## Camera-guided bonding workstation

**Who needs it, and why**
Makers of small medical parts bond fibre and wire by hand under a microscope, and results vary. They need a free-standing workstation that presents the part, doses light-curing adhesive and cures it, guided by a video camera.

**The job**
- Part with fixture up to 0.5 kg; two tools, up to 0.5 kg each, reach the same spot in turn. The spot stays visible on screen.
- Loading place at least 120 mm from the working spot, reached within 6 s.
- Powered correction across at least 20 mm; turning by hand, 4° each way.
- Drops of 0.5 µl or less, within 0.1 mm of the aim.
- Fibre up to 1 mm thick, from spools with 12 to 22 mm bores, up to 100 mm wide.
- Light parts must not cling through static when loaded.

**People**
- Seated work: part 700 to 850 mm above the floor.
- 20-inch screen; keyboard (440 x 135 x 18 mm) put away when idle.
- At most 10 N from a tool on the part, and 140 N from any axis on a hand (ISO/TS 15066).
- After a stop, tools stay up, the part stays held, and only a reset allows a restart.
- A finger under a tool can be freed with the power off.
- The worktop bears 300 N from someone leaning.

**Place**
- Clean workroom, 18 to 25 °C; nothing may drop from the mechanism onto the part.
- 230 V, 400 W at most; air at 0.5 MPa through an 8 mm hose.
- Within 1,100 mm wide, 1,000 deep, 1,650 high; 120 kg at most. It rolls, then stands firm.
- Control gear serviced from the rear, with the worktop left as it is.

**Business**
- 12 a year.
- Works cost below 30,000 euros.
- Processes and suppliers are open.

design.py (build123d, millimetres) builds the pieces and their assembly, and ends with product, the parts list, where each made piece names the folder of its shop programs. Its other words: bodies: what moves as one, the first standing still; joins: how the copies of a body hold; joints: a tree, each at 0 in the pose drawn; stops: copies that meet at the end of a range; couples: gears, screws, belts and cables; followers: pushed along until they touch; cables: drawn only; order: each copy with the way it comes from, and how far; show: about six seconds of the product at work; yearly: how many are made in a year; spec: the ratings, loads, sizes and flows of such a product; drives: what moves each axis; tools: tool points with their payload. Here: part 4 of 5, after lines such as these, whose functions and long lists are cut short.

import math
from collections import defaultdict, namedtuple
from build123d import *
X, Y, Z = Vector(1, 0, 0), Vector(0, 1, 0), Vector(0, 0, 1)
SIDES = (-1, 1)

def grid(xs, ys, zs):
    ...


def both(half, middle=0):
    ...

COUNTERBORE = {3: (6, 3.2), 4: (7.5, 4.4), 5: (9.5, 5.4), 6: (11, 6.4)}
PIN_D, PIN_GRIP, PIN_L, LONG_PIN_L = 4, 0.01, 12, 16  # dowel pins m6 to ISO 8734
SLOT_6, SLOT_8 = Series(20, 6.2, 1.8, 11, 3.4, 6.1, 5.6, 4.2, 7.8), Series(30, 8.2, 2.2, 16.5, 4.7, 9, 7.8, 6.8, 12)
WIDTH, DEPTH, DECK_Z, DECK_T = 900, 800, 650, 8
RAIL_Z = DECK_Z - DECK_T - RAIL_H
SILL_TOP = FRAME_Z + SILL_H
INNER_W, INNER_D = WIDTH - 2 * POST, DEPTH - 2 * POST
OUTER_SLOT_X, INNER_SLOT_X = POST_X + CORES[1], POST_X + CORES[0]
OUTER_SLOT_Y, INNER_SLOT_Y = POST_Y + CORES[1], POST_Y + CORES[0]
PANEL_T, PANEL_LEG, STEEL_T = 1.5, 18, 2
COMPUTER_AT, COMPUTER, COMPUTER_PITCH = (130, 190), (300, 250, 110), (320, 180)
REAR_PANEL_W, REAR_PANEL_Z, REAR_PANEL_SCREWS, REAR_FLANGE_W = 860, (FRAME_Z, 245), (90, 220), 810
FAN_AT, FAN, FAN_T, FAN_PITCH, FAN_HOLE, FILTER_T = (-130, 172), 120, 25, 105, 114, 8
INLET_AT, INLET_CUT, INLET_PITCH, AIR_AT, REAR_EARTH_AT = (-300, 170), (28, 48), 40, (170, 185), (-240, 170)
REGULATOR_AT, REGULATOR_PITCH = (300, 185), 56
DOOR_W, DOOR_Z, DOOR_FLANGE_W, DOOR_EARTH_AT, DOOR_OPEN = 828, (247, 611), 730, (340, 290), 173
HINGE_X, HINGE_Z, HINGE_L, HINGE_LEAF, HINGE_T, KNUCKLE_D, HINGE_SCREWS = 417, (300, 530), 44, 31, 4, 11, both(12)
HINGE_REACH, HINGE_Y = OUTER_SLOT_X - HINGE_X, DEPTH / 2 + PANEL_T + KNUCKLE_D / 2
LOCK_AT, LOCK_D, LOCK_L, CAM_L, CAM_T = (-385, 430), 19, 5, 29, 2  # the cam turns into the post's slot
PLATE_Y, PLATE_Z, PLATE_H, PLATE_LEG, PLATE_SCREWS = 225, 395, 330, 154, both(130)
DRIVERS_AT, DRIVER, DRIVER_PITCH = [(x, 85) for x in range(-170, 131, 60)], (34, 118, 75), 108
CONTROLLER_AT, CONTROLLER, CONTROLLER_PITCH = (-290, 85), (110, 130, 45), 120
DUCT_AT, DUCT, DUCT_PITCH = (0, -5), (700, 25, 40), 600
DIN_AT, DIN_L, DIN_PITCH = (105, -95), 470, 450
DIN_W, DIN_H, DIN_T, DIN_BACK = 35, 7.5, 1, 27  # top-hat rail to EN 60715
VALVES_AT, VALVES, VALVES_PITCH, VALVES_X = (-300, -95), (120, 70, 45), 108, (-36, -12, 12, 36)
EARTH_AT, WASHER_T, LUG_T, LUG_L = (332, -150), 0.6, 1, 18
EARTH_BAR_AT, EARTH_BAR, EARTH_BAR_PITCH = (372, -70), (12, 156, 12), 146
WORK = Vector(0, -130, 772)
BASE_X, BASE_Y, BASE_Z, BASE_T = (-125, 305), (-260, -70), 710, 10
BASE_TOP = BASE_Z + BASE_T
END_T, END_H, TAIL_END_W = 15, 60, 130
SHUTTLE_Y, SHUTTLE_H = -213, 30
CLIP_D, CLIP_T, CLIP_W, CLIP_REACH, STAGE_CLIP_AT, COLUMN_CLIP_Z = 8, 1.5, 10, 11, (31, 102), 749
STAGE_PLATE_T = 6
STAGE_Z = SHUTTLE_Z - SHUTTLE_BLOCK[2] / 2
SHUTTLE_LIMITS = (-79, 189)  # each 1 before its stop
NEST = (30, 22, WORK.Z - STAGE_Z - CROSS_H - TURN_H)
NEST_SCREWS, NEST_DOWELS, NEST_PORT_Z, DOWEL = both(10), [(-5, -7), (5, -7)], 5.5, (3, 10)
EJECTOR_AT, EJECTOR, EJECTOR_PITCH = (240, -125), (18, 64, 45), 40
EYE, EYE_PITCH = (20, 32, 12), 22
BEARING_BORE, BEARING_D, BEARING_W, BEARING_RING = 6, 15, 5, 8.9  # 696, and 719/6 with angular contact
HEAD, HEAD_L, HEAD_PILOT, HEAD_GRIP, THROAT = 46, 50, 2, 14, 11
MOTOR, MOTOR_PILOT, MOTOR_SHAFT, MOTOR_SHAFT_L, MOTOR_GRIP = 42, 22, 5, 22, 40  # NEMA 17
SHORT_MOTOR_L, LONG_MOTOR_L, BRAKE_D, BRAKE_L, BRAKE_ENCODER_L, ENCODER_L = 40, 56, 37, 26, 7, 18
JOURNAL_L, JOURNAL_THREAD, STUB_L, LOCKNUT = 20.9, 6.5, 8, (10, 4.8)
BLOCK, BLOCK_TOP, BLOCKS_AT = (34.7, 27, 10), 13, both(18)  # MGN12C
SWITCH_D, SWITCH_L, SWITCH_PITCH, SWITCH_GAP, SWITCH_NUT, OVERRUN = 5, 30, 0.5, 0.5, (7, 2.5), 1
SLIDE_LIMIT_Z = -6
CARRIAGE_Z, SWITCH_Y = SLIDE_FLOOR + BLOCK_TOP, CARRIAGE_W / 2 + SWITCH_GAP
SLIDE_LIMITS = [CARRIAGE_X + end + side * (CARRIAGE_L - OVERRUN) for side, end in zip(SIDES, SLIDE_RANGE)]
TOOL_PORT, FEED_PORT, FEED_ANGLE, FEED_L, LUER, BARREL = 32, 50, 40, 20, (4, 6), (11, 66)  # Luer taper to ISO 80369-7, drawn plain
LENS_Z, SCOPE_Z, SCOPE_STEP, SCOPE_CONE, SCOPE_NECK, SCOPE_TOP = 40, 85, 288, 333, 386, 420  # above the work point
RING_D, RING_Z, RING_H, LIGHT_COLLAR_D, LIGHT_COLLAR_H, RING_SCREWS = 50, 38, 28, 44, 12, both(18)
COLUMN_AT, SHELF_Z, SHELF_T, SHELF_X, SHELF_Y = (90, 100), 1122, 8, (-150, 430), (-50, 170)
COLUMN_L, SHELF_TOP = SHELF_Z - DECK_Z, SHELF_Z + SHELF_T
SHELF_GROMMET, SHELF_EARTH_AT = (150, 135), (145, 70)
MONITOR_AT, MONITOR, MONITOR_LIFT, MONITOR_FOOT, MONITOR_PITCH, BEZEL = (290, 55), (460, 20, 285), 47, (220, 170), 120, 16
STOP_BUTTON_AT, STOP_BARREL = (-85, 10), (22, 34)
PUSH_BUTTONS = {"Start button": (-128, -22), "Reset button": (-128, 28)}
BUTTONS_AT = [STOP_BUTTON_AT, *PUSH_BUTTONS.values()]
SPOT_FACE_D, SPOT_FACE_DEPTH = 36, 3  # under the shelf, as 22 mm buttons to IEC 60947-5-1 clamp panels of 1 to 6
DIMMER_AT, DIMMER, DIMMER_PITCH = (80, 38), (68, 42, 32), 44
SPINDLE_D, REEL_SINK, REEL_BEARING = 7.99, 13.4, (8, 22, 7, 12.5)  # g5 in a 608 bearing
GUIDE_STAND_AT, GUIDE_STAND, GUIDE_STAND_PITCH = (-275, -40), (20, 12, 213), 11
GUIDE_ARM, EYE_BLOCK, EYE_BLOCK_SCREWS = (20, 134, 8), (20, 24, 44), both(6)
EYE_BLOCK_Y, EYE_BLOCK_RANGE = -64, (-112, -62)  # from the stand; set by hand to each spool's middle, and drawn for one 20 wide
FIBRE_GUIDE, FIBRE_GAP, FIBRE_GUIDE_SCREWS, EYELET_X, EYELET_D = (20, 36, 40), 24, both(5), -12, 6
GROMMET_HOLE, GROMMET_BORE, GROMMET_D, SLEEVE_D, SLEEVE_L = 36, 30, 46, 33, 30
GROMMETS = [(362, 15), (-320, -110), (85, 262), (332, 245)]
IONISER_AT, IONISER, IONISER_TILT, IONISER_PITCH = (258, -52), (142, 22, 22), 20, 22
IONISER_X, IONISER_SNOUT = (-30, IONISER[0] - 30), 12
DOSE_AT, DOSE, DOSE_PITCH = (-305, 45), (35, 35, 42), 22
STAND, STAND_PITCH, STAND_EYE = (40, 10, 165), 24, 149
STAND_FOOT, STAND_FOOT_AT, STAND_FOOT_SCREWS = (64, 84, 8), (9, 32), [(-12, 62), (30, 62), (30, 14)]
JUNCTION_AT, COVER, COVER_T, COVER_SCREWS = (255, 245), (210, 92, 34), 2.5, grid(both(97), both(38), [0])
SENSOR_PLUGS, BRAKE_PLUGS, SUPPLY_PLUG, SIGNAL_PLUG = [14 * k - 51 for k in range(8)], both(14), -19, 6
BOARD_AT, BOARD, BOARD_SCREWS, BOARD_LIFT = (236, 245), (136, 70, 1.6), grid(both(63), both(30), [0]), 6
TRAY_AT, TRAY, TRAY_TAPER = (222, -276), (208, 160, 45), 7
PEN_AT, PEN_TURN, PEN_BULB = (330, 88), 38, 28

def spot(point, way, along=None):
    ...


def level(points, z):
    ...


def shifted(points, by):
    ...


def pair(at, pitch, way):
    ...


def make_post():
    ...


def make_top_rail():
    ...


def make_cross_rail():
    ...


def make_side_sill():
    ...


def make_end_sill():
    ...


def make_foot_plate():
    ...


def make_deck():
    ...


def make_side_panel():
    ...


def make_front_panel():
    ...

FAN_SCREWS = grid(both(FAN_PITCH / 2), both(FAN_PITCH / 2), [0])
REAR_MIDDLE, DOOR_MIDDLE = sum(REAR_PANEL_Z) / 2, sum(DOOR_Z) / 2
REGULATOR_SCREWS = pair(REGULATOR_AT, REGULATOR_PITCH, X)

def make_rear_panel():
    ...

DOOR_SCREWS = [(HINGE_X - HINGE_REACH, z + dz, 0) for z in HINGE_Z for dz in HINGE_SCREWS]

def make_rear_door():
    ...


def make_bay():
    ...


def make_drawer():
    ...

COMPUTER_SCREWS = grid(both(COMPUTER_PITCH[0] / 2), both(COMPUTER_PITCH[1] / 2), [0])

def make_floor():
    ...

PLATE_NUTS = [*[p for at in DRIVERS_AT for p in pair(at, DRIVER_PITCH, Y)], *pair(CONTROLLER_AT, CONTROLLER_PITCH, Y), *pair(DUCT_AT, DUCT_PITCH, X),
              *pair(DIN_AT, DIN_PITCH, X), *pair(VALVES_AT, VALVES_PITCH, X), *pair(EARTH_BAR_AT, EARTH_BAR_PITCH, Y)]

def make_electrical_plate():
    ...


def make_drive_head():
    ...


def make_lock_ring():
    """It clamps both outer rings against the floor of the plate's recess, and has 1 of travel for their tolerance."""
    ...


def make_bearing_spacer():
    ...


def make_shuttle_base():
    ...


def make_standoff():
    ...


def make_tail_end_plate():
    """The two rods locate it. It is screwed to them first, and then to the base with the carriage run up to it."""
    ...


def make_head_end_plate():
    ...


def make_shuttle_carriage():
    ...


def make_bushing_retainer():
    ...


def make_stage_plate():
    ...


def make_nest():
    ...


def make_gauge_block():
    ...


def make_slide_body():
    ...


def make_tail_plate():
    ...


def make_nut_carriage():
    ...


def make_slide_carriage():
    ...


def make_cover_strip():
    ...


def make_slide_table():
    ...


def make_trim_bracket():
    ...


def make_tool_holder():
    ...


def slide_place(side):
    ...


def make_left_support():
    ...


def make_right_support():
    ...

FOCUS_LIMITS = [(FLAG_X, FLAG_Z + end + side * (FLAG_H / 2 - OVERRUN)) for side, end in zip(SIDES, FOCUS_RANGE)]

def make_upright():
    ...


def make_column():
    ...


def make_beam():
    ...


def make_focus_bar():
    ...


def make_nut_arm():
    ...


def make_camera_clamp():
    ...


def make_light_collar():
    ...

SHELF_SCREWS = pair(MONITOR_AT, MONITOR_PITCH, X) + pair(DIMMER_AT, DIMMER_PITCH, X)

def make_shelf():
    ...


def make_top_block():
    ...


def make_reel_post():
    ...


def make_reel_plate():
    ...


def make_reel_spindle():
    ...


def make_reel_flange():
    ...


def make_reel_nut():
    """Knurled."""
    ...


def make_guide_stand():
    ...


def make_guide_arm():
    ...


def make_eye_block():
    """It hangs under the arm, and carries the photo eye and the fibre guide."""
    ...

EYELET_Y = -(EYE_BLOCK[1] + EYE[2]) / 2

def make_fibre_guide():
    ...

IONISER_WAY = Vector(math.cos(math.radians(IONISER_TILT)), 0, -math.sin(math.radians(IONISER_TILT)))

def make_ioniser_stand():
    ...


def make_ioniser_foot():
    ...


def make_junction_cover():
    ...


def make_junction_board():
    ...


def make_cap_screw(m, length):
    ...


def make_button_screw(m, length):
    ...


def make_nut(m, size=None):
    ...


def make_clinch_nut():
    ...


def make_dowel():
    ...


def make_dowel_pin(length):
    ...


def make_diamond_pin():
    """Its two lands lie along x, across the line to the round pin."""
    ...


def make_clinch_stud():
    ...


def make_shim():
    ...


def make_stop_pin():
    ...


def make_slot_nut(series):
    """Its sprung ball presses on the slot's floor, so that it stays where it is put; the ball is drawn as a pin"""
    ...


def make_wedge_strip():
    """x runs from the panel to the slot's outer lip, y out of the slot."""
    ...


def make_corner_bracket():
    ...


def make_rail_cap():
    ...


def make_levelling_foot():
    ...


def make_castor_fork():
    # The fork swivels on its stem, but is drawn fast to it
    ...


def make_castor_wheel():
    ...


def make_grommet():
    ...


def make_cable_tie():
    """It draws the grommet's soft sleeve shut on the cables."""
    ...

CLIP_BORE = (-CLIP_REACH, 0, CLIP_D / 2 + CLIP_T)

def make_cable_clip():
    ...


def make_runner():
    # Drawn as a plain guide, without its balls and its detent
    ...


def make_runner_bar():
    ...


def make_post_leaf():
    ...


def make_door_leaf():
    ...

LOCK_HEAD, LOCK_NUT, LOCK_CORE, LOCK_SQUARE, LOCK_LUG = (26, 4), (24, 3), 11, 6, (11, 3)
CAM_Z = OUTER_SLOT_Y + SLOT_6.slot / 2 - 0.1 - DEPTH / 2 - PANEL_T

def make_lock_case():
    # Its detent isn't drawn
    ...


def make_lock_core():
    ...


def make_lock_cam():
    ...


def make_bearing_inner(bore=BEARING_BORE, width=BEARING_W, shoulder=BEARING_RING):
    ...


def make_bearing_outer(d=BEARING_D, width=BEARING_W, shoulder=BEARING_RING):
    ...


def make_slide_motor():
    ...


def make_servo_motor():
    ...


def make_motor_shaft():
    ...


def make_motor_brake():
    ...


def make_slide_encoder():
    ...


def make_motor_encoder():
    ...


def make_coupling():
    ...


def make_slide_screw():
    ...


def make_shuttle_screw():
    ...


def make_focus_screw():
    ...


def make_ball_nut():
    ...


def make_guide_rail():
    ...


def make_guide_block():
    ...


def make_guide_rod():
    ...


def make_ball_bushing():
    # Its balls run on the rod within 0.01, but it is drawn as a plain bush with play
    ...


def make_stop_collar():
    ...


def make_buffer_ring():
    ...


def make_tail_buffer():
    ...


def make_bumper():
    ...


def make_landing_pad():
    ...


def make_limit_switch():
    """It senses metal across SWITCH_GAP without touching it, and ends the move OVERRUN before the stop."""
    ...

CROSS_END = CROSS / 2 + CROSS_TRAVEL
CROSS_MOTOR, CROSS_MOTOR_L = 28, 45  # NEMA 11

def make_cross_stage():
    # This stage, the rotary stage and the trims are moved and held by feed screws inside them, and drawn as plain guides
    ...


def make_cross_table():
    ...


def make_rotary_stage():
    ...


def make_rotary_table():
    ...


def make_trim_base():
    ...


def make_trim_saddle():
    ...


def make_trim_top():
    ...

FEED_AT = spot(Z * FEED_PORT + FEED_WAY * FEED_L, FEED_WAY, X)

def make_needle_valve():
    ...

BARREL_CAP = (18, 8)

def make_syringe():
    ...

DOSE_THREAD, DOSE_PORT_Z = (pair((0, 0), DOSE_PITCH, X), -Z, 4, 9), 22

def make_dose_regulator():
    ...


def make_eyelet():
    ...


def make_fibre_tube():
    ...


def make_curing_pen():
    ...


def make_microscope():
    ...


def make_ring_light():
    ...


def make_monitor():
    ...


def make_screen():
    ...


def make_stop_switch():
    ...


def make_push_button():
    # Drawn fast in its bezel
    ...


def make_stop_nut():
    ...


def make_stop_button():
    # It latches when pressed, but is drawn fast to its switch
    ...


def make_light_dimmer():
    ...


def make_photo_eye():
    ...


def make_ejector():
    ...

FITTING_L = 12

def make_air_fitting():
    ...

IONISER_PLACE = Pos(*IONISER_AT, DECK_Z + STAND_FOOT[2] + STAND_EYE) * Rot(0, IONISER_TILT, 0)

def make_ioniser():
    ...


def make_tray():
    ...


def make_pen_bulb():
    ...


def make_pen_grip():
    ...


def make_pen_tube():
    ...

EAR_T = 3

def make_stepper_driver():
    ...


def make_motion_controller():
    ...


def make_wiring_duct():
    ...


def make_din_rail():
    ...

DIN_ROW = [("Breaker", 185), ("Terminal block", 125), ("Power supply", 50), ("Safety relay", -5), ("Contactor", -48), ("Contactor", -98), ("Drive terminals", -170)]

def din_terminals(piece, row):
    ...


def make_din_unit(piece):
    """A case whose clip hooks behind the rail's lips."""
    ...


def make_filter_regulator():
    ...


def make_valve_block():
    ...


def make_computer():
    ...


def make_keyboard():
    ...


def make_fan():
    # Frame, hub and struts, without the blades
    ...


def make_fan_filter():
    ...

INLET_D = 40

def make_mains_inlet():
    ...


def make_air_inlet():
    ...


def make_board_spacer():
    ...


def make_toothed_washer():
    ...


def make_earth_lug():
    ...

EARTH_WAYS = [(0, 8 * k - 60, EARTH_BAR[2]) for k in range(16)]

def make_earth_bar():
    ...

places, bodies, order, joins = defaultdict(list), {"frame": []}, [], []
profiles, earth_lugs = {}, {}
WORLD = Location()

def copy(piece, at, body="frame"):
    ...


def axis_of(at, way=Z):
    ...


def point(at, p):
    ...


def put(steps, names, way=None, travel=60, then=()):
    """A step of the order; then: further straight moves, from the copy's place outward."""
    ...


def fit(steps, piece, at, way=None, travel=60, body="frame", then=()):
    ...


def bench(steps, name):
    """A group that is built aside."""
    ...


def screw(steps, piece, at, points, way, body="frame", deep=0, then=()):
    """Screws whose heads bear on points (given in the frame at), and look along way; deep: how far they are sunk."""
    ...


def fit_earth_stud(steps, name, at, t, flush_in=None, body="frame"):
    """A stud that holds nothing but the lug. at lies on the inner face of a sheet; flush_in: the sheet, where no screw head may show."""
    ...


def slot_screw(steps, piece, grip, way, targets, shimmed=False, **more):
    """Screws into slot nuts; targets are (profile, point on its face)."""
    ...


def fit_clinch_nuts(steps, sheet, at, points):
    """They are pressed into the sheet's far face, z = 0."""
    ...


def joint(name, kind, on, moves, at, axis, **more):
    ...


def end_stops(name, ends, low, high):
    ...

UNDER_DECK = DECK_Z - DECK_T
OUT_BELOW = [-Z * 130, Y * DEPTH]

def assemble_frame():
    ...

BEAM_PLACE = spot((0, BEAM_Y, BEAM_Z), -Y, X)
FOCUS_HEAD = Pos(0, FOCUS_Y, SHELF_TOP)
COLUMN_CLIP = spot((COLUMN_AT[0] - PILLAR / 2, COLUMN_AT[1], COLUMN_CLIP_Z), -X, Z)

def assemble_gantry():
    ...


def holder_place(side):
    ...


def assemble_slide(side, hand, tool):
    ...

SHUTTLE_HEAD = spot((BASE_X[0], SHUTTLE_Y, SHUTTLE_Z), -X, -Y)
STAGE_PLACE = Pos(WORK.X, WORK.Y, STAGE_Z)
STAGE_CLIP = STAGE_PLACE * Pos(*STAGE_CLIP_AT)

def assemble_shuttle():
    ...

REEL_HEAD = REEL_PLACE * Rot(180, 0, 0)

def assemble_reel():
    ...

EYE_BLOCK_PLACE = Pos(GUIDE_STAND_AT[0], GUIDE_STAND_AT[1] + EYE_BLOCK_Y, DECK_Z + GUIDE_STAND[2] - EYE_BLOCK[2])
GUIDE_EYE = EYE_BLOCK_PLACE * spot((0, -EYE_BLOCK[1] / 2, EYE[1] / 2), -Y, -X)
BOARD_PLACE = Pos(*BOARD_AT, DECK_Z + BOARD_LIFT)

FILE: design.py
def assemble_fittings(deck):
    fit(order, "Guide stand", Pos(*GUIDE_STAND_AT, DECK_Z), Z, 20)
    screw(order, "Cap screw M4x16", WORLD, level(pair(GUIDE_STAND_AT, GUIDE_STAND_PITCH, X), UNDER_DECK), -Z, then=OUT_BELOW)
    at = Pos(*GUIDE_STAND_AT, DECK_Z + GUIDE_STAND[2])
    fit(order, "Guide arm", at, Z, 20)
    screw(order, "Cap screw M4x16", at, pair((0, 0, GUIDE_ARM[2]), GUIDE_STAND_PITCH, X), Z)
    fit(order, "Eye block", EYE_BLOCK_PLACE, -Z, 10)
    screw(order, "Cap screw M4x16", at, shifted(grid([0], EYE_BLOCK_SCREWS, [GUIDE_ARM[2]]), Y * EYE_BLOCK_Y), Z)
    fit(order, "Photo eye", GUIDE_EYE, -Y, 10)
    screw(order, "Cap screw M3x16", GUIDE_EYE, pair((0, 0, EYE[2]), EYE_PITCH, Y), Z)
    at = EYE_BLOCK_PLACE * Pos(-EYE_BLOCK[0] / 2, 0, EYE[1] / 2)
    guide = fit(order, "Fibre guide", at, -X, 10)
    screw(order, "Cap screw M3x25", at, grid([COUNTERBORE[3][1] - FIBRE_GUIDE[0]], [0], FIBRE_GUIDE_SCREWS), -X, deep=4)
    joins.extend([fit(order, "Eyelet", at * spot((EYELET_X, EYELET_Y, s * FIBRE_GUIDE[2] / 2), s * Z), s * Z, 10), guide, "glue"] for s in SIDES)
    fit(order, "Dose regulator", Pos(*DOSE_AT, DECK_Z), Z, 20)
    screw(order, "Cap screw M4x16", WORLD, level(pair(DOSE_AT, DOSE_PITCH, X), UNDER_DECK), -Z, then=OUT_BELOW)
    at, steps = Pos(*IONISER_AT, DECK_Z), bench(order, "ioniser")
    fit(steps, "Ioniser foot", at)
    fit(steps, "Ioniser stand", at * Pos(0, 0, STAND_FOOT[2]), Z, 10)
    screw(steps, "Cap screw M4x12", at, pair((0, STAND[1] / 2, COUNTERBORE[4][1]), STAND_PITCH, X), -Z, deep=5)
    fit(steps, "Ioniser", IONISER_PLACE, -Y, 10)
    screw(steps, "Cap screw M4x16", IONISER_PLACE, pair((0, STAND[1], 0), IONISER_PITCH, X), Y)
    put(order, "@ioniser", Z, 20, [X * 220])
    screw(order, "Cap screw M4x16", at, level(STAND_FOOT_SCREWS, STAND_FOOT[2]), Z)
    put(order, [copy("Board spacer", BOARD_PLACE * Pos(x, y, -BOARD_LIFT)) for x, y, _ in BOARD_SCREWS], Z, 10)
    fit(order, "Junction board", BOARD_PLACE, Z, 10)
    screw(order, "Cap screw M3x12", BOARD_PLACE, level(BOARD_SCREWS, BOARD[2]), Z)
    at = Pos(*JUNCTION_AT, DECK_Z)
    fit(order, "Junction cover", at, Z, 40)
    screw(order, "Cap screw M3x10", at, level(COVER_SCREWS, 4), Z, deep=COVER[2])
    for names, at in ((["Stop switch", "Stop button"], STOP_BUTTON_AT), (["Light dimmer"], DIMMER_AT), (["Monitor", "Screen"], MONITOR_AT), *(([name], at) for name, at in PUSH_BUTTONS.items())):
        put(order, [copy(name, Pos(*at, SHELF_TOP)) for name in names], Z, 60)
    put(order, [copy("Stop nut", spot((*at, SHELF_Z + SPOT_FACE_DEPTH), -Z)) for at in BUTTONS_AT], -Z, STOP_BARREL[1])
    screw(order, "Cap screw M4x14", WORLD, level(SHELF_SCREWS, SHELF_Z), -Z)
    joins.append([fit(order, "Tray", Pos(*TRAY_AT, DECK_Z), -Y, 150), deck, "rests"])
    at = Pos(*PEN_AT, DECK_Z + PEN_BULB / 2) * Rot(0, 0, PEN_TURN)
    put(order, pen := [copy(name, at) for name in ("Pen bulb", "Pen grip", "Pen tube")], Z, 30)
    joins.extend([name, deck, "rests"] for name in pen[:2])


PLATE_PLACE = spot((0, PLATE_Y, PLATE_Z), Y, -X)
PLATE_FACE = PLATE_PLACE * Pos(0, 0, STEEL_T)
REAR_PLACE = spot((0, DEPTH / 2 + PANEL_T, 0), -Y, X)
REGULATOR_PLACE = REAR_PLACE * spot(REGULATOR_AT, -Z, -X)


def inside_rear(at):
    return REAR_PLACE * Pos(at[0], at[1], PANEL_T)


def outside_rear(at):
    return REAR_PLACE * spot(at, -Z, X)

def assemble_control_gear(posts):
    steps = bench(order, "control gear")
    fit_clinch_nuts(steps, fit(steps, "Electrical plate", PLATE_PLACE), PLATE_PLACE, PLATE_NUTS)
    fit_earth_stud(steps, "plate", PLATE_FACE * Pos(*EARTH_AT) * Rot(0, 0, 90), STEEL_T)
    units = [*[("Stepper driver", at) for at in DRIVERS_AT], ("Motion controller", CONTROLLER_AT), ("Wiring duct", DUCT_AT), ("Valve block", VALVES_AT), ("Earth bar", EARTH_BAR_AT)]
    put(steps, [copy(piece, PLATE_FACE * Pos(*at)) for piece, at in units], Y, 160)
    thin = pair(DIN_AT, DIN_PITCH, X)
    screw(steps, "Button screw M4x8", PLATE_FACE, level([p for p in PLATE_NUTS if p not in thin], EAR_T), Z)
    rail = fit(steps, "DIN rail", PLATE_FACE * Pos(*DIN_AT), Y, 160)
    for piece, x in DIN_ROW:
        joins.append([fit(steps, piece, PLATE_FACE * Pos(*DIN_AT) * Pos(x, 0), X, DIN_L / 2 + x + 50), rail, "clamp"])
    screw(steps, "Button screw M4x6", PLATE_FACE, level(thin, DIN_T), Z)
    put(order, "@control gear", Y, 200)
    for s in SIDES:
        slot_screw(order, "Button screw M5x8", STEEL_T, -s * X, [(posts[s, 1], (s * INNER_W / 2, INNER_SLOT_Y, PLATE_Z + z)) for z in PLATE_SCREWS], shimmed=True)
    at = Pos(*COMPUTER_AT, SILL_TOP + STEEL_T)
    fit(order, "Computer", at, Z, 5, then=[Y * 380])
    screw(order, "Button screw M4x8", at, level(COMPUTER_SCREWS, EAR_T), Z, then=[Y * 340])


def assemble_rear_panel(posts):
    steps = bench(order, "rear")
    fit(steps, "Rear panel", REAR_PLACE * Pos(0, REAR_MIDDLE))
    fit_earth_stud(steps, "rear", inside_rear(REAR_EARTH_AT), PANEL_T)
    fit(steps, "Fan", inside_rear(FAN_AT), -Y, 30)
    fit(steps, "Fan filter", outside_rear(FAN_AT), Y, 10)
    screw(steps, "Button screw M4x16", outside_rear(FAN_AT), level(FAN_SCREWS, FILTER_T), Z)
    fit(steps, "Mains inlet", outside_rear(INLET_AT), Y, 50)
    screw(steps, "Cap screw M3x8", outside_rear(INLET_AT), pair((0, 0, EAR_T), INLET_PITCH, X), Z)
    put(steps, [copy("Nut M3", inside_rear(p) * Rot(0, 0, 30)) for p in pair(INLET_AT, INLET_PITCH, X)], -Y, 10)
    fit(steps, "Air inlet", outside_rear(AIR_AT), Y, 30)
    fit(steps, "Nut M12", inside_rear(AIR_AT), -Y, 30)
    fit(steps, "Filter regulator", REGULATOR_PLACE, Y, 10)
    screw(steps, "Button screw M4x10", REGULATOR_PLACE, pair((0, 0, EAR_T), REGULATOR_PITCH, X), Z)
    put(steps, [copy("Nut M4", inside_rear(p)) for p in REGULATOR_SCREWS], -Y, 10)
    put(order, "@rear", Y, 60)
    slot_screw(order, "Button screw M5x6", PANEL_T, Y, [(posts[s, 1], (s * INNER_SLOT_X, DEPTH / 2, z)) for s in SIDES for z in REAR_PANEL_SCREWS])


def assemble_door(posts):
    steps = bench(order, "rear door")
    door = fit(steps, "Rear door", REAR_PLACE * Pos(0, DOOR_MIDDLE), body="door")
    fit_earth_stud(steps, "door", inside_rear(DOOR_EARTH_AT) * Rot(0, 0, -90), PANEL_T, body="door")
    for z in HINGE_Z:
        at = Pos(HINGE_X, HINGE_Y, z)
        put(steps, [copy("Post leaf", at), copy("Door leaf", at, "door")], Y, 10)
    outer = screw(steps, "Button screw M5x12", REAR_PLACE, level(DOOR_SCREWS, -HINGE_T), -Z, "door")
    put(steps, [copy("Nut M5", inside_rear(p), "door") for p in DOOR_SCREWS], -Y, 10)
    lock_at = outside_rear(LOCK_AT)
    put(steps, lock := [copy("Lock case", lock_at, "door"), copy("Lock core", lock_at, "lock")], Y, 15)
    fit(steps, "Lock case nut", inside_rear(LOCK_AT), -Y, 15, "door")
    fit(steps, "Lock cam", lock_at, -Y, 5, "lock")
    screw(steps, "Button screw M4x6", lock_at, [(0, 0, CAM_Z - CAM_T)], -Z, "lock")
    put(order, "@rear door", X, 4.5, [Y * 40])
    fixed = slot_screw(order, "Button screw M5x10", HINGE_T + PANEL_T, Y, [(posts[1, 1], (OUTER_SLOT_X, DEPTH / 2, z)) for _, z, _ in DOOR_SCREWS])
    joint("door lock", "hinge", "door", "lock", lock_at.position, Y, range=(0, 90), holds_by=lock)
    end_stops("door lock", (0, 90), lock, lock)
    joint("door", "hinge", "frame", "door", at.position, -Z, range=(0, DOOR_OPEN), after={"door lock": 90}, holds_by="hand")
    end_stops("door", (0, DOOR_OPEN), [door, posts[1, 1]], [outer[0], fixed[0]])


frame_posts, deck_copy = assemble_frame()
assemble_gantry()
assemble_slide(-1, "left", "Needle valve")
assemble_slide(1, "right", "Curing pen")
assemble_shuttle()
assemble_reel()
assemble_fittings(deck_copy)
assemble_control_gear(frame_posts)
assemble_rear_panel(frame_posts)
assemble_door(frame_posts)

# ---------------------------------------------------------------- cables
# Mains 230 V 2 A: fused inlet, breaker (10 A), then the 24 V supply, the computer and the monitor. Live and neutral of these two are drawn as one lead from one terminal
# Earth: from the inlet to the bar, and from there one wire each to electrical plate, supply, computer, monitor, frame, floor, deck, shelf, the four panels and the door. No stud holds anything but its lug.
# 24 V 10 A from the supply to the fused terminal block: controller (0.3 A), fan (0.13 A), LED controller (0.4 A), ioniser (0.1 A), safety relay (0.4 A with both coils) and, on a 10 A fuse, the contactors.
# Stop: the button's two contacts drop the safety relay, whose two outputs each carry one contactor's coil (0.1 A). The contactors (20 A DC) lie in series; the relay watches their mirror contacts,
#   and closes again only when the reset button is pressed and let go. The start button then tells the controller to run a cycle.
# 24 V behind the contactors, on the drive terminals, each way with its own fuse: six stepper drivers (3 A each at most, 7 A together), the junction board (0.5 A), so that the brakes close,
#   and the controller's outputs (0.4 A), so that lamp and dispenser stop. The ejector's valve is open without current: the work stays held.
# Drivers 1 to 6: right tool, focus, cross stage, left tool, shuttle, reel; one cable each, with the encoder's cores in it. Step and direction come from the controller; a stall goes back to it as a fault.
# 5 V USB from the computer: the microscope. Air at 0.5 MPa: regulator and dump valve outside the cabinet, union, then four valves: ioniser, ejector, the needle valve's pilot,
#   and the syringe through the dose regulator (0.005 to 0.2 MPa; at 0.02 MPa, 1 Pa s and 50 ms a shot is 0.35 microlitre). Vacuum from the ejector to the nest.
# The shuttle's three lines are gripped in a clip on the stage plate and in one on the column, 120 to 160 apart, and stand between them in a bow 200 long, which is drawn flatter
# Each 24 V line is a pair of cores, and the wires on the electrical plate lie in its duct; they are drawn single and free

cables = []
RUN_Z = RAIL_Z - 30


def heading(before, here, after):
    """The way a cable runs at a point: level on the deck and under its rails, and upright in a grommet."""
    way = (here - before).normalized() * (after - here).length + (after - here).normalized() * (here - before).length
    if any(math.hypot(other.X - here.X, other.Y - here.Y) < 0.01 for other in (before, after)):
        return Z * math.copysign(1, way.Z)
    return (Vector(way.X, way.Y) if DECK_Z < here.Z < DECK_Z + 11 or here.Z == RUN_Z else way).normalized()


def cable(d, start, leave, via, end, arrive, on=(), finish="black rubber"):
    """A cable from start to end through via; on: the bodies that carry its first points."""
    points = [Vector(*p) for p in (start, *via, end)]
    between = [heading(*three) for three in zip(points, points[1:], points[2:])]
    through = [[on[k] if k < len(on) else "frame", list(p), list(way)] for k, (p, way) in enumerate(zip(points, (leave, *between, arrive)))]
    cables.append({"d": d, "finish": finish, "through": through})


def down(at, k, count=8, z=DECK_Z, r=10):
    """Through a grommet, in the kth of count places on a ring."""
    x, y = (at[i] + r * f(2 * math.pi * k / count) for i, f in enumerate((math.cos, math.sin)))
    return [(x, y, z + 12), (x, y, z - SLEEVE_L - 14)]


def terminal(at, x, y, z):
    return point(PLATE_FACE, (at[0] + x, at[1] + y, z))


def din_rows(piece, x):
    """The lower and the upper row of a unit's terminals."""
    return [[terminal((DIN_AT[0] + x, DIN_AT[1]), *p) for p in din_terminals(piece, row)] for row in SIDES]


def link(d, start, end, out=30):
    """A wire between two terminals on the electrical plate."""
    middle = (start + end) / 2
    cable(d, start, Y, [(middle.X, max(start.Y, end.Y) + out, middle.Z)], end, -Y)


def drop(d, start, leave, via, end, **more):
    """From a grommet in the deck, over the top of the electrical plate and down to a terminal."""
    below, over = Vector(*via[-1][:2], RUN_Z), Vector(end.X, 322, RUN_Z)
    last = [below + (over - below).normalized() * 26, over, (end.X, 352, RUN_Z - 32), *[(end.X, 352, end.Z + 35)] * (end.Z < 480), (end.X, end.Y + 20, end.Z + 3)]
    cable(d, start, leave, via + last, end, -Y, **more)


RIGHT_GROMMET, LEFT_GROMMET, REAR_GROMMET, BOARD_GROMMET = GROMMETS
ON_DECK = DECK_Z + 4
MOTOR_PLUGS = [terminal(at, -9, 30, DRIVER[2] + 10) for at in DRIVERS_AT]
CONTROLLER_PLUGS = [terminal(CONTROLLER_AT, -42, y, CONTROLLER[2] + 10) for y in range(40, -41, -10)]
STEP_PLUGS = [terminal(CONTROLLER_AT, 42, y, CONTROLLER[2] + 10) for y in range(40, -41, -10)]
VALVE_PORTS = [terminal(VALVES_AT, x, 18, VALVES[2] + 10) for x in VALVES_X]
COMPUTER_PLUGS = [Vector(COMPUTER_AT[0] + x, COMPUTER_AT[1] + COMPUTER[1] / 2, SILL_TOP + 60) for x in (-20, -45, 100, -120, -128)]
(MAINS_IN, MAINS), (FUSED_IN, RAIL_24), (SUPPLY_OUT, SUPPLY_IN), (RELAY_POWER, RELAY_INPUTS), *CONTACTORS, (SAFE_IN, SAFE_24) = [din_rows(*unit) for unit in DIN_ROW]
EARTH_TERMINALS = iter(point(PLATE_FACE * Pos(*EARTH_BAR_AT), p) for p in EARTH_WAYS)
BOARD_Z = DECK_Z + BOARD_LIFT + BOARD[2] + 3


def down_column(k):
    return down(SHELF_GROMMET, k, 6, SHELF_TOP) + [(120 + 6 * (k % 3), 100 + 7 * (k // 3) + 3 * k, z) for z in (1040, 900)]


def to_computer(k):
    end = COMPUTER_PLUGS[k]
    return [(end.X, 295, RUN_Z), (end.X, 355, 555), (end.X, 368, 500), (end.X, 370, end.Z + 60), (end.X, end.Y + 28, end.Z + 4)], end, -Y


def to_board(k):
    x = BOARD_AT[0] + SENSOR_PLUGS[k]
    return [(x - 10, 150, ON_DECK + 2), (x, 190, BOARD_Z)], (x, BOARD_AT[1] - BOARD[1] / 2, BOARD_Z), Y


def lay_head_cables():
    last, *end = to_computer(0)
    cable(5, WORK + Z * SCOPE_TOP, Z, [(-2, -108, 1212), (-30, -20, 1190), (-32, 45, 1168), (30, 135, 1165), (125, 150, 1168), *down_column(2), (150, 190, 760), *down(REAR_GROMMET, 0), *last],
          *end, on=["focus"] * 2)
    last, *end = to_computer(1)
    cable(6, (235, 89, 1240), Y, [(228, 118, 1228), (185, 140, 1180), *down_column(1), (185, 112, 886), (252, 112, 880), (278, 112, 830), (258, 116, 780), (190, 160, 735), (105, 255, 705),
                                  *down(REAR_GROMMET, 1), *last], *end)
    drop(6, (215, 89, 1240), Y, [(205, 115, 1218), (175, 128, 1178), *down_column(0), (170, 105, 865), (197, 110, 800), (160, 170, 725), (95, 262, 700), *down(REAR_GROMMET, 2)], MAINS[0])
    drop(2.5, (210, 89, 1240), Y, [(200, 115, 1218), (170, 129, 1180), *down(SHELF_GROMMET, 0, z=SHELF_TOP, r=0), (140, 112, 1040), (165, 105, 865), (192, 110, 800), (155, 170, 725), (90, 258, 700),
                                   *down(REAR_GROMMET, 0, 4, r=3.2)], next(EARTH_TERMINALS))  # the earth core of the monitor's lead
    drop(5, point(FOCUS_HEAD, (0, MOTOR / 2 + 6, HEAD_L + LONG_MOTOR_L + 9)), Y, [(12, 70, 1228), (30, 95, 1175), (110, 135, 1168), *down_column(3), (110, 170, 760), *down(REAR_GROMMET, 3)], MOTOR_PLUGS[1])
    back = DIMMER_AT[1] + DIMMER[1] / 2
    drop(4, (DIMMER_AT[0], back, SHELF_TOP + 14), Y, [(95, 85, 1150), (130, 118, 1160), *down_column(4), (100, 180, 750), *down(REAR_GROMMET, 4)], RAIL_24[0])
    cable(3, WORK + Vector(0, RING_D / 2, RING_Z + 18), Y, [(8, -80, 826), (34, -30, 815), (45, 40, 850), (125, 70, 960), (150, 112, 1070), *down(SHELF_GROMMET, 5, 6, SHELF_TOP)[::-1], (140, 105, 1160), (110, 80, 1148)],
          (DIMMER_AT[0] + 22, back, SHELF_TOP + 14), -Y, on=["focus"] * 2)
    drop(4, (*STOP_BUTTON_AT, SHELF_TOP - STOP_BARREL[1]), -Z, [(-60, 0, 1070), (3, -10, 1058), (64, 40, 985), (116, 76, 930), (122, 90, 800), (80, 210, 720), *down(REAR_GROMMET, 5)], RELAY_INPUTS[0])
    for k, (at, end) in enumerate(zip(PUSH_BUTTONS.values(), (CONTROLLER_PLUGS[8], RELAY_INPUTS[1])), 1):
        drop(3, (*at, SHELF_TOP - STOP_BARREL[1]), -Z, [(-100, at[1] / 2 - 8, 1070), (3, -10 - 4 * k, 1058), (68, 38 - 4 * k, 985), (116 + 4 * k, 74, 930), (122 + 4 * k, 90, 800), (80 + 2 * k, 215, 720),
                                                        *down(REAR_GROMMET, k, 4, r=3.2)], end)


def lay_slide_cables(side, hand):
    at, socket = slide_place(side), HEAD_L + SHORT_MOTOR_L + 24
    arch = lambda y, more: [point(at, p) for p in ((socket + 20 + more, y, 18), (socket + 28 + more, y, -10), (socket + 12, y, -48))]
    if side > 0:
        motor, brake = [(235, 15, 985), (150, 75, 930), (135, 90, 800), (95, 215, 715), *down(REAR_GROMMET, 6)], [(245, 12, 975), (215, 60, 850), (150, 150, 690), (115, 225, 664)]
    else:
        motor, brake = [(-250, 15, 960), (-225, 60, 720), (-120, 160, 660), (30, 235, 690), *down(REAR_GROMMET, 7)], [(-240, 15, 955), (-205, 50, 720), (-100, 140, ON_DECK), (40, 310, ON_DECK), (115, 290, 658)]
    drop(5, point(at, (socket, 4, 24)), axis_of(at, X), arch(4, 4) + motor, MOTOR_PLUGS[0 if side > 0 else 3])
    y = BOARD_AT[1] - side * BRAKE_PLUGS[1]
    cable(3, point(at, (socket, -4, 24)), axis_of(at, X), arch(-4, 0) + brake + [(140, y, BOARD_Z)], (BOARD_AT[0] - BOARD[0] / 2, y, BOARD_Z), X)
    for k, x in enumerate(SLIDE_LIMITS):
        start, out = point(at, (x, -side * (SWITCH_Y + SWITCH_L), SLIDE_LIMIT_Z)), axis_of(at, -side * Y)
        low = [(side * (150 + 20 * k), y, z) for y, z in ((-62, 782), (0, 775), (45, 720), (85, ON_DECK + 4))]  # over the shuttle's clip
        last, *end = to_board(k + (6 if side > 0 else 0))
        cable(2.5, start, out, [start + out * 16 + Y * 4, *[(side * 205, -72, 865), (side * 180, -66, 820)] * k, *low, *[(60, 150 - 6 * k, ON_DECK)] * (side < 0), *last], *end)
    holder, on = holder_place(side), [f"{hand} holder"] * 2
    if side > 0:
        port, out = point(holder, (0, 13, TOOL_PORT)), axis_of(holder, Y)
        drop(3, port, out, [port + out * 18 + Z * 4, (120, -172, 890), (185, -150, 880), (225, -100, 830), (290, -92, 740), (345, -40, 700), *down(RIGHT_GROMMET, 5)], CONTROLLER_PLUGS[0], on=on)
        return
    port, out = point(holder, (-13, 0, TOOL_PORT)), axis_of(holder, -X)
    drop(4, port, out, [port + out * 14 - X * 10, (-160, -98, 812), (-215, -70, 805), (-246, -58, 770), (-270, -85, 705), *down(LEFT_GROMMET, 0)], VALVE_PORTS[2], on=on)
    port, out = point(holder * FEED_AT, (0, 0, BARREL[1] + BARREL_CAP[1])), axis_of(holder * FEED_AT)
    inlet, outlet = pair((*DOSE_AT, DECK_Z + DOSE_PORT_Z), DOSE[0], X)
    cable(4, port, out, [port + out * 20 - X * 4, (-150, -205, 895), (-215, -150, 880), (-243, -80, 850), (-246, -30, 780), (-250, 30, 700)], outlet, -X, on=on)
    drop(4, inlet, -X, [(-345, 30, 680), (-335, -30, 700), (-320, -78, 700), *down(LEFT_GROMMET, 1)], VALVE_PORTS[3])


def through_clips(dx, dz):
    """A line of the shuttle, so far from the middle of both clips, and on round the back of the column."""
    moving, fixed = (point(at, CLIP_BORE) + Vector(dx, 0, dz) for at in (STAGE_CLIP, COLUMN_CLIP))
    grip, bow = Y * (CLIP_W / 2 + 1), Vector(0, 28, 12)
    return [moving - grip, moving + grip, moving + bow, fixed + Vector(0, -bow.Y, bow.Z), fixed - grip, fixed + grip, *shifted([(72, 128, 738), (98, 140, 736), (130, 118, 730)], Vector(0, -dx, dz) * 2)]


def coil(middle, radius, turns, z, rise):
    """Spare cable that lies in loops on the deck."""
    return [(middle[0] + radius * math.cos(k * math.pi / 3), middle[1] - radius * 1.2 * math.sin(k * math.pi / 3), z + rise * k / 6) for k in range(6 * turns)]


def lay_deck_cables():
    drop(7, point(SHUTTLE_HEAD, (0, MOTOR / 2 + 6, HEAD_L + LONG_MOTOR_L + 9)), Z,
         [(-255, -195, 800), (-285, -170, 760), (-290, -165, 690), *coil((-365, -195), 66, 2, ON_DECK + 1, 9)[:-1], (-365, -116, 690), (-336, -119, 692), *down(LEFT_GROMMET, 6)], MOTOR_PLUGS[4])
    start = point(REEL_HEAD, (0, MOTOR / 2 + 6, HEAD_L + LONG_MOTOR_L + 9))
    drop(5, start, -Z, [(-368, 30, 1098), (-350, -14, 1075), (-348, -20, 1000), (-374, -18, 900), (-406, -30, 850), (-415, -62, 760), (-390, -100, 735), (-345, -112, 715), *down(LEFT_GROMMET, 4)], MOTOR_PLUGS[5])
    drop(3, point(GUIDE_EYE, (-EYE[0] / 2, 0, 6)), X, [(-252, -112, 833), (-255, -80, 815), (-281, -58, 760), (-312, -92, 700), *down(LEFT_GROMMET, 2)], CONTROLLER_PLUGS[1])
    for k, (x, z) in enumerate(FOCUS_LIMITS):
        start = point(BEAM_PLACE, (x, z, BLOCK_TOP - SWITCH_GAP - SWITCH_L))
        last, *end = to_board(3 + k)
        cable(2.5, start, Y, [start + Vector(8 + 8 * k, 22, -10), (60 + 8 * k, 10, 850), (140 + 8 * k, 60, 780), (165 + 8 * k, 100, 675), *last], *end)
    for k, x in zip((2, 5), SHUTTLE_LIMITS):
        start = Vector(x, WORK.Y, STAGE_Z - STAGE_PLATE_T - SWITCH_GAP - SWITCH_L)
        last, *end = to_board(k)
        cable(2.5, start, -Z, [start + Vector(-6, 20, -30), (x * 0.8, -20, ON_DECK), (130 + 12 * k, 70, ON_DECK), *last], *end)
    for d, dx, dz, k, end in ((4, -1.4, -1.4, 3, MOTOR_PLUGS[2]), (2.5, -1.9, 1.9, 2, CONTROLLER_PLUGS[6])):
        drop(d, point(STAGE_PLACE, (11, CROSS_END + CROSS_MOTOR_L, CLIP_BORE[2] + dz)), Y, [*through_clips(dx, dz), (175, 75, 702 + dz), (260, 45, 700 + dz), (340, 32, 695 + dz), *down(RIGHT_GROMMET, k)], end,
             on=["shuttle"] * 4)
    cable(4, (WORK.X, WORK.Y + NEST[1] / 2 + FITTING_L, WORK.Z - NEST[2] + NEST_PORT_Z), Y, [(14, -80, 762), (23, -56, 746), *through_clips(1.4, 1.4), (240, 40, 735), (292, -20, 745), (284, -60, 750), (256, -63, 752)],
          (EJECTOR_AT[0], EJECTOR_AT[1] + EJECTOR[1] / 2 + 8, BASE_TOP + 32), -Y, on=["turntable", *["shuttle"] * 5])
    drop(3, (EJECTOR_AT[0], EJECTOR_AT[1] + 18, BASE_TOP + EJECTOR[2]), Z, [(256, -96, 778), (310, -72, 735), (358, -20, 700), *down(RIGHT_GROMMET, 1)], CONTROLLER_PLUGS[7])
    drop(4, (EJECTOR_AT[0], EJECTOR_AT[1] + EJECTOR[1] / 2 + 8, BASE_TOP + 12), Y, [(255, -68, 730), (315, -62, 715), (350, -10, 690), *down(RIGHT_GROMMET, 4)], VALVE_PORTS[1])
    drop(3, (BASE_X[1] - END_T / 2 + EYE[0] / 2, SHUTTLE_Y, BASE_TOP + END_H + 6), X, [(325, -195, 770), (318, -150, 715), (335, -70, 690), *down(RIGHT_GROMMET, 6)], CONTROLLER_PLUGS[2])
    for z, k, end in ((6, 0, RAIL_24[1]), (-6, 7, VALVE_PORTS[0])):
        start = point(IONISER_PLACE, (IONISER_X[1], -IONISER[1] / 2, z))
        drop(5, start, IONISER_WAY, [start + IONISER_WAY * 22 + Vector(0, 8, -5), (385 + z, -15, 720), *down(RIGHT_GROMMET, k)], end)
    edge = BOARD_AT[0] + BOARD[0] / 2
    for y, k, end in ((SUPPLY_PLUG, 6, SAFE_24[6]), (SIGNAL_PLUG, 1, CONTROLLER_PLUGS[3])):
        x, into = down(BOARD_GROMMET, k)[0][:2]
        drop(4, (edge, BOARD_AT[1] + y, BOARD_Z), X, [(x - 10, (BOARD_AT[1] + y + into) / 2, BOARD_Z), (x, into, DECK_Z - 6), (x, into, RAIL_Z - 6)], end)


def lay_panel_wires():
    inlet = [point(REAR_PLACE, (INLET_AT[0] + x, INLET_AT[1], INLET_D)) for x in both(8)]
    for k, (start, end) in enumerate(zip(inlet, MAINS_IN[::-1])):
        cable(3, start, -Y, [(start.X, 330, 200), (end.X, end.Y + 22, end.Z - 10)], end, -Y)
        link(3, MAINS[k], SUPPLY_IN[k], 28 + 8 * k)
        link(3, SUPPLY_OUT[k], FUSED_IN[k], 28 + 8 * k)
    cable(6, MAINS[1], Y, [(-285, 335, 300), (-200, 345, 200), (-30, 355, 170)], COMPUTER_PLUGS[3], -Y)
    cable(3, FUSED_IN[3], Y, [(-235, 325, 258), (-160, 356, 255), (-100, 352, 252)], RELAY_POWER[0], -Y)
    (first_out, first_in), (second_out, second_in) = CONTACTORS
    cable(4, FUSED_IN[2], Y, [(-220, 340, 285), (-150, 364, 300), (-62, 345, 320)], first_in[0], -Y)
    for start, end in ((first_out[0], second_in[0]), (second_out[0], SAFE_IN[0])):
        link(4, start, end, 28)
    for start, end in ((RELAY_POWER[1], first_out[1]), (RELAY_POWER[2], second_out[1]), (RELAY_INPUTS[2], first_in[1]), (first_in[1], second_in[1])):
        link(2.5, start, end, 24)
    cable(3, RAIL_24[2], Y, [(RAIL_24[2].X + 5, 335, 330), (-160, 358, 360), (0, 352, 385), (280, 335, 440)], CONTROLLER_PLUGS[4], -Y)
    for k, at in enumerate(DRIVERS_AT):
        link(3.5, SAFE_24[k], terminal(at, -9, 14, DRIVER[2] + 10), 28)
        link(3, STEP_PLUGS[k], terminal(at, -9, -22, DRIVER[2] + 10), 22 + 5 * k)
    link(3, SAFE_24[7], CONTROLLER_PLUGS[5], 60)
    link(4, STEP_PLUGS[7], terminal(VALVES_AT, 0, -18, VALVES[2]))
    cable(5, STEP_PLUGS[8], Y, [(240, 315, 420), (235, 355, 260), (231, 345, 172)], COMPUTER_PLUGS[2], -Y)
    cable(2.5, RAIL_24[3], Y, [(-250, 335, 325), (-232, 368, 270), (-215, 378, 195)], (FAN_AT[0] - FAN / 2, DEPTH / 2 - FAN_T / 2, FAN_AT[1]), X)
    cable(8, point(REGULATOR_PLACE, (REGULATOR_PITCH / 2 - 4, 0, 28)), -X, [(215, 462, AIR_AT[1]), (180, 452, AIR_AT[1])], point(outside_rear(AIR_AT), (0, 0, 16)), -Y, finish="blue plastic")
    cable(8, point(REAR_PLACE, (*AIR_AT, 20)), -Y, [(172, 342, 205), (180, 300, 270), (205, 262, 305)], terminal(VALVES_AT, VALVES[0] / 2 - 10, 10, 28), X, finish="blue plastic")


def lay_earth_wires():
    across = lambda y, z: [(320, y, z), (0, y, z), (-240, y, z), (-345, y - 12, z + 20), (-385, 320, 235)]
    routes = {"front": [(-348, -375, 122), (-370, -320, 120), (-378, 0, 120), (-378, 190, 122), (-378, 250, 138), (-385, 295, 200)], "side -1": [(-420, 268, 165), (-388, 275, 195)],
              "side 1": [(420, 268, 160), (385, 280, 135), (365, 335, 118), *across(350, 116)], "floor": [(-348, 310, 125), (-362, 305, 215)], "frame": [(-395, 330, 200), (-380, 312, 250)],
              "rear": [(-250, 372, 220), (-345, 335, 280)], "door": [(378, 380, 282), (392, 345, 215), (365, 345, 140), *across(356, 122)],
              "deck": [(240, 295, 615), (200, 312, RUN_Z), (-335, 312, RUN_Z), (-375, 295, 480)], "plate": [(-296, 248, 240), (-325, 275, 250)],
              "supply": [(-178, 358, 365), (-330, 345, 360)], "inlet": [(-305, 320, 190), (-350, 290, 270)], "computer": [(-30, 348, 166), (-200, 338, 196), (-340, 310, 280)]}
    ends = {**earth_lugs, "supply": (SUPPLY_IN[2], Y), "inlet": (point(REAR_PLACE, (*INLET_AT, INLET_D)), -Y), "computer": (COMPUTER_PLUGS[4], Y)}
    for name, via in routes.items():
        end = next(EARTH_TERMINALS)
        cable(3, *ends[name], via + [end + Y * 22], end, -Y, on=["door"] * (name == "door"), finish="green plastic")
    drop(3, *ends["shelf"], [(140, 108, 1100), (114, 112, 1040), (114, 112, 900), (105, 170, 760), *down(REAR_GROMMET, 3, 4, r=3.2)], next(EARTH_TERMINALS), finish="green plastic")


lay_earth_wires()
lay_head_cables()
lay_slide_cables(-1, "left")
lay_slide_cables(1, "right")
lay_deck_cables()
lay_panel_wires()


def copies(piece, shape):
    return [at * shape for at in places[piece]]


if __name__ == "__main__":
    assembly = Compound(children=[
        *copies("Foot plate", make_foot_plate()),  # Foot plate
        *copies("Post", make_post()),  # Post
        *copies("Side sill", make_side_sill()),  # Side sill
        *copies("End sill", make_end_sill()),  # End sill
        *copies("Slot nut", make_slot_nut(SLOT_6)),  # Slot nut
        *copies("Rail nut", make_slot_nut(SLOT_8)),  # Rail nut
        *copies("Wedge strip", make_wedge_strip()),  # Wedge strip
        *copies("Shim", make_shim()),  # Shim
        *copies("Levelling foot", make_levelling_foot()),  # Levelling foot
        *copies("Castor fork", make_castor_fork()),  # Castor fork
        *copies("Castor wheel", make_castor_wheel()),  # Castor wheel
        *copies("Floor", make_floor()),  # Floor
        *copies("Clinch nut", make_clinch_nut()),  # Clinch nut
        *copies("Clinch stud", make_clinch_stud()),  # Clinch stud
        *copies("Toothed washer", make_toothed_washer()),  # Toothed washer
        *copies("Earth lug", make_earth_lug()),  # Earth lug
        *copies("Top rail", make_top_rail()),  # Top rail
        *copies("Rail cap", make_rail_cap()),  # Rail cap
        *copies("Corner bracket", make_corner_bracket()),  # Corner bracket
        *copies("Cross rail", make_cross_rail()),  # Cross rail
        *copies("Deck", make_deck()),  # Deck
        *copies("Grommet", make_grommet()),  # Grommet
        *copies("Cable tie", make_cable_tie()),  # Cable tie
        *copies("Cable clip", make_cable_clip()),  # Cable clip
        *copies("Dowel pin 4x12", make_dowel_pin(PIN_L)),  # Dowel pin 4x12
        *copies("Dowel pin 4x16", make_dowel_pin(LONG_PIN_L)),  # Dowel pin 4x16
        *copies("Upright", make_upright()),  # Upright
        *copies("Beam", make_beam()),  # Beam
        *copies("Bumper", make_bumper()),  # Bumper
        *copies("Limit switch", make_limit_switch()),  # Limit switch
        *copies("Switch nut", make_nut(SWITCH_D, SWITCH_NUT)),  # Switch nut
        *copies("Focus bar", make_focus_bar()),  # Focus bar
        *copies("Stop pin", make_stop_pin()),  # Stop pin
        *copies("Camera clamp", make_camera_clamp()),  # Camera clamp
        *copies("Guide rail", make_guide_rail()),  # Guide rail
        *copies("Guide block", make_guide_block()),  # Guide block
        *copies("Nut arm", make_nut_arm()),  # Nut arm
        *copies("Focus screw", make_focus_screw()),  # Focus screw
        *copies("Focus nut", make_ball_nut()),  # Focus nut
        *copies("Column", make_column()),  # Column
        *copies("Shelf", make_shelf()),  # Shelf
        *copies("Top block", make_top_block()),  # Top block
        *copies("Drive head", make_drive_head()),  # Drive head
        *copies("Angular bearing inner", make_bearing_inner()),  # Angular bearing inner
        *copies("Angular bearing outer", make_bearing_outer()),  # Angular bearing outer
        *copies("Lock ring", make_lock_ring()),  # Lock ring
        *copies("Bearing spacer", make_bearing_spacer()),  # Bearing spacer
        *copies("Locknut", make_nut(BEARING_BORE, LOCKNUT)),  # Locknut
        *copies("Coupling", make_coupling()),  # Coupling
        *copies("Servo motor", make_servo_motor()),  # Servo motor
        *copies("Servo motor shaft", make_motor_shaft()),  # Servo motor shaft
        *copies("Motor encoder", make_motor_encoder()),  # Motor encoder
        *copies("Microscope", make_microscope()),  # Microscope
        *copies("Ring light", make_ring_light()),  # Ring light
        *copies("Light collar", make_light_collar()),  # Light collar
        *copies("Slide body", make_slide_body()),  # Slide body
        *copies("Buffer ring", make_buffer_ring()),  # Buffer ring
        *copies("Nut carriage", make_nut_carriage()),  # Nut carriage
        *copies("Landing pad", make_landing_pad()),  # Landing pad
        *copies("Slide carriage", make_slide_carriage()),  # Slide carriage
        *copies("Slide screw", make_slide_screw()),  # Slide screw
        *copies("Slide nut", make_ball_nut()),  # Slide nut
        *copies("Slide motor", make_slide_motor()),  # Slide motor
        *copies("Slide motor shaft", make_motor_shaft()),  # Slide motor shaft
        *copies("Motor brake", make_motor_brake()),  # Motor brake
        *copies("Slide encoder", make_slide_encoder()),  # Slide encoder
        *copies("Tail buffer", make_tail_buffer()),  # Tail buffer
        *copies("Bearing inner", make_bearing_inner()),  # Bearing inner
        *copies("Bearing outer", make_bearing_outer()),  # Bearing outer
        *copies("Tail plate", make_tail_plate()),  # Tail plate
        *copies("Cover strip", make_cover_strip()),  # Cover strip
        *copies("Slide table", make_slide_table()),  # Slide table
        *copies("Trim bracket", make_trim_bracket()),  # Trim bracket
        *copies("Trim base", make_trim_base()),  # Trim base
        *copies("Trim saddle", make_trim_saddle()),  # Trim saddle
        *copies("Trim top", make_trim_top()),  # Trim top
        *copies("Tool holder", make_tool_holder()),  # Tool holder
        *copies("Needle valve", make_needle_valve()),  # Needle valve
        *copies("Syringe", make_syringe()),  # Syringe
        *copies("Dose regulator", make_dose_regulator()),  # Dose regulator
        *copies("Left support", make_left_support()),  # Left support
        *copies("Curing pen", make_curing_pen()),  # Curing pen
        *copies("Right support", make_right_support()),  # Right support
        *copies("Shuttle base", make_shuttle_base()),  # Shuttle base
        *copies("Standoff", make_standoff()),  # Standoff
        *copies("Head end plate", make_head_end_plate()),  # Head end plate
        *copies("Diamond pin", make_diamond_pin()),  # Diamond pin
        *copies("Guide rod", make_guide_rod()),  # Guide rod
        *copies("Stop collar", make_stop_collar()),  # Stop collar
        *copies("Shuttle carriage", make_shuttle_carriage()),  # Shuttle carriage
        *copies("Ball bushing", make_ball_bushing()),  # Ball bushing
        *copies("Bushing retainer", make_bushing_retainer()),  # Bushing retainer
        *copies("Shuttle screw", make_shuttle_screw()),  # Shuttle screw
        *copies("Shuttle nut", make_ball_nut()),  # Shuttle nut
        *copies("Stage plate", make_stage_plate()),  # Stage plate

        *copies("Cross stage", make_cross_stage()),  # Cross stage
        *copies("Cross table", make_cross_table()),  # Cross table
        *copies("Tail end plate", make_tail_end_plate()),  # Tail end plate
        *copies("Rotary stage", make_rotary_stage()),  # Rotary stage
        *copies("Rotary table", make_rotary_table()),  # Rotary table
        *copies("Dowel", make_dowel()),  # Dowel
        *copies("Nest", make_nest()),  # Nest
        *copies("Air fitting", make_air_fitting()),  # Air fitting
        *copies("Gauge block", make_gauge_block()),  # Gauge block
        *copies("Ejector", make_ejector()),  # Ejector
        *copies("Photo eye", make_photo_eye()),  # Photo eye
        *copies("Reel post", make_reel_post()),  # Reel post
        *copies("Reel plate", make_reel_plate()),  # Reel plate
        *copies("Reel spindle", make_reel_spindle()),  # Reel spindle
        *copies("Reel bearing inner", make_bearing_inner(REEL_BEARING[0], *REEL_BEARING[2:])),  # Reel bearing inner
        *copies("Reel bearing outer", make_bearing_outer(*REEL_BEARING[1:])),  # Reel bearing outer
        *copies("Reel flange", make_reel_flange()),  # Reel flange
        *copies("Reel nut", make_reel_nut()),  # Reel nut
        *copies("Guide stand", make_guide_stand()),  # Guide stand
        *copies("Guide arm", make_guide_arm()),  # Guide arm
        *copies("Eye block", make_eye_block()),  # Eye block
        *copies("Fibre guide", make_fibre_guide()),  # Fibre guide
        *copies("Eyelet", make_eyelet()),  # Eyelet
        *copies("Fibre tube", make_fibre_tube()),  # Fibre tube
        *copies("Ioniser foot", make_ioniser_foot()),  # Ioniser foot
        *copies("Ioniser stand", make_ioniser_stand()),  # Ioniser stand
        *copies("Ioniser", make_ioniser()),  # Ioniser
        *copies("Board spacer", make_board_spacer()),  # Board spacer
        *copies("Junction board", make_junction_board()),  # Junction board
        *copies("Junction cover", make_junction_cover()),  # Junction cover
        *copies("Stop switch", make_stop_switch()),  # Stop switch
        *copies("Stop button", make_stop_button()),  # Stop button
        *copies("Start button", make_push_button()),  # Start button
        *copies("Reset button", make_push_button()),  # Reset button
        *copies("Light dimmer", make_light_dimmer()),  # Light dimmer
        *copies("Monitor", make_monitor()),  # Monitor
        *copies("Screen", make_screen()),  # Screen
        *copies("Stop nut", make_stop_nut()),  # Stop nut
        *copies("Tray", make_tray()),  # Tray
        *copies("Pen bulb", make_pen_bulb()),  # Pen bulb
        *copies("Pen grip", make_pen_grip()),  # Pen grip
        *copies("Pen tube", make_pen_tube()),  # Pen tube
        *copies("Bay", make_bay()),  # Bay
        *copies("Runner", make_runner()),  # Runner
        *copies("Runner bar", make_runner_bar()),  # Runner bar
        *copies("Drawer", make_drawer()),  # Drawer
        *copies("Front panel", make_front_panel()),  # Front panel
        *copies("Keyboard", make_keyboard()),  # Keyboard
        *copies("Side panel", make_side_panel()),  # Side panel
        *copies("Electrical plate", make_electrical_plate()),  # Electrical plate
        *copies("Stepper driver", make_stepper_driver()),  # Stepper driver
        *copies("Motion controller", make_motion_controller()),  # Motion controller
        *copies("Wiring duct", make_wiring_duct()),  # Wiring duct
        *copies("Filter regulator", make_filter_regulator()),  # Filter regulator
        *copies("Valve block", make_valve_block()),  # Valve block
        *copies("Earth bar", make_earth_bar()),  # Earth bar
        *copies("DIN rail", make_din_rail()),  # DIN rail
        *copies("Breaker", make_din_unit("Breaker")),  # Breaker
        *copies("Terminal block", make_din_unit("Terminal block")),  # Terminal block
        *copies("Safety relay", make_din_unit("Safety relay")),  # Safety relay
        *copies("Power supply", make_din_unit("Power supply")),  # Power supply
        *copies("Contactor", make_din_unit("Contactor")),  # Contactor
        *copies("Drive terminals", make_din_unit("Drive terminals")),  # Drive terminals
        *copies("Computer", make_computer()),  # Computer
        *copies("Rear panel", make_rear_panel()),  # Rear panel
        *copies("Rear door", make_rear_door()),  # Rear door
        *copies("Post leaf", make_post_leaf()),  # Post leaf
        *copies("Door leaf", make_door_leaf()),  # Door leaf
        *copies("Lock case", make_lock_case()),  # Lock case
        *copies("Lock core", make_lock_core()),  # Lock core
        *copies("Lock case nut", make_nut(LOCK_D, LOCK_NUT)),  # Lock case nut
        *copies("Lock cam", make_lock_cam()),  # Lock cam
        *copies("Fan", make_fan()),  # Fan
        *copies("Fan filter", make_fan_filter()),  # Fan filter
        *copies("Mains inlet", make_mains_inlet()),  # Mains inlet
        *copies("Air inlet", make_air_inlet()),  # Air inlet
        *copies("Button screw M3x6", make_button_screw(3, 6)),  # Button screw M3x6
        *copies("Button screw M3x10", make_button_screw(3, 10)),  # Button screw M3x10
        *copies("Button screw M4x6", make_button_screw(4, 6)),  # Button screw M4x6
        *copies("Button screw M4x8", make_button_screw(4, 8)),  # Button screw M4x8
        *copies("Button screw M4x10", make_button_screw(4, 10)),  # Button screw M4x10
        *copies("Button screw M4x16", make_button_screw(4, 16)),  # Button screw M4x16
        *copies("Button screw M5x6", make_button_screw(5, 6)),  # Button screw M5x6
        *copies("Button screw M5x8", make_button_screw(5, 8)),  # Button screw M5x8
        *copies("Button screw M5x10", make_button_screw(5, 10)),  # Button screw M5x10
        *copies("Button screw M5x12", make_button_screw(5, 12)),  # Button screw M5x12
        *copies("Button screw M5x20", make_button_screw(5, 20)),  # Button screw M5x20
        *copies("Cap screw M2.5x8", make_cap_screw(2.5, 8)),  # Cap screw M2.5x8
        *copies("Cap screw M3x8", make_cap_screw(3, 8)),  # Cap screw M3x8
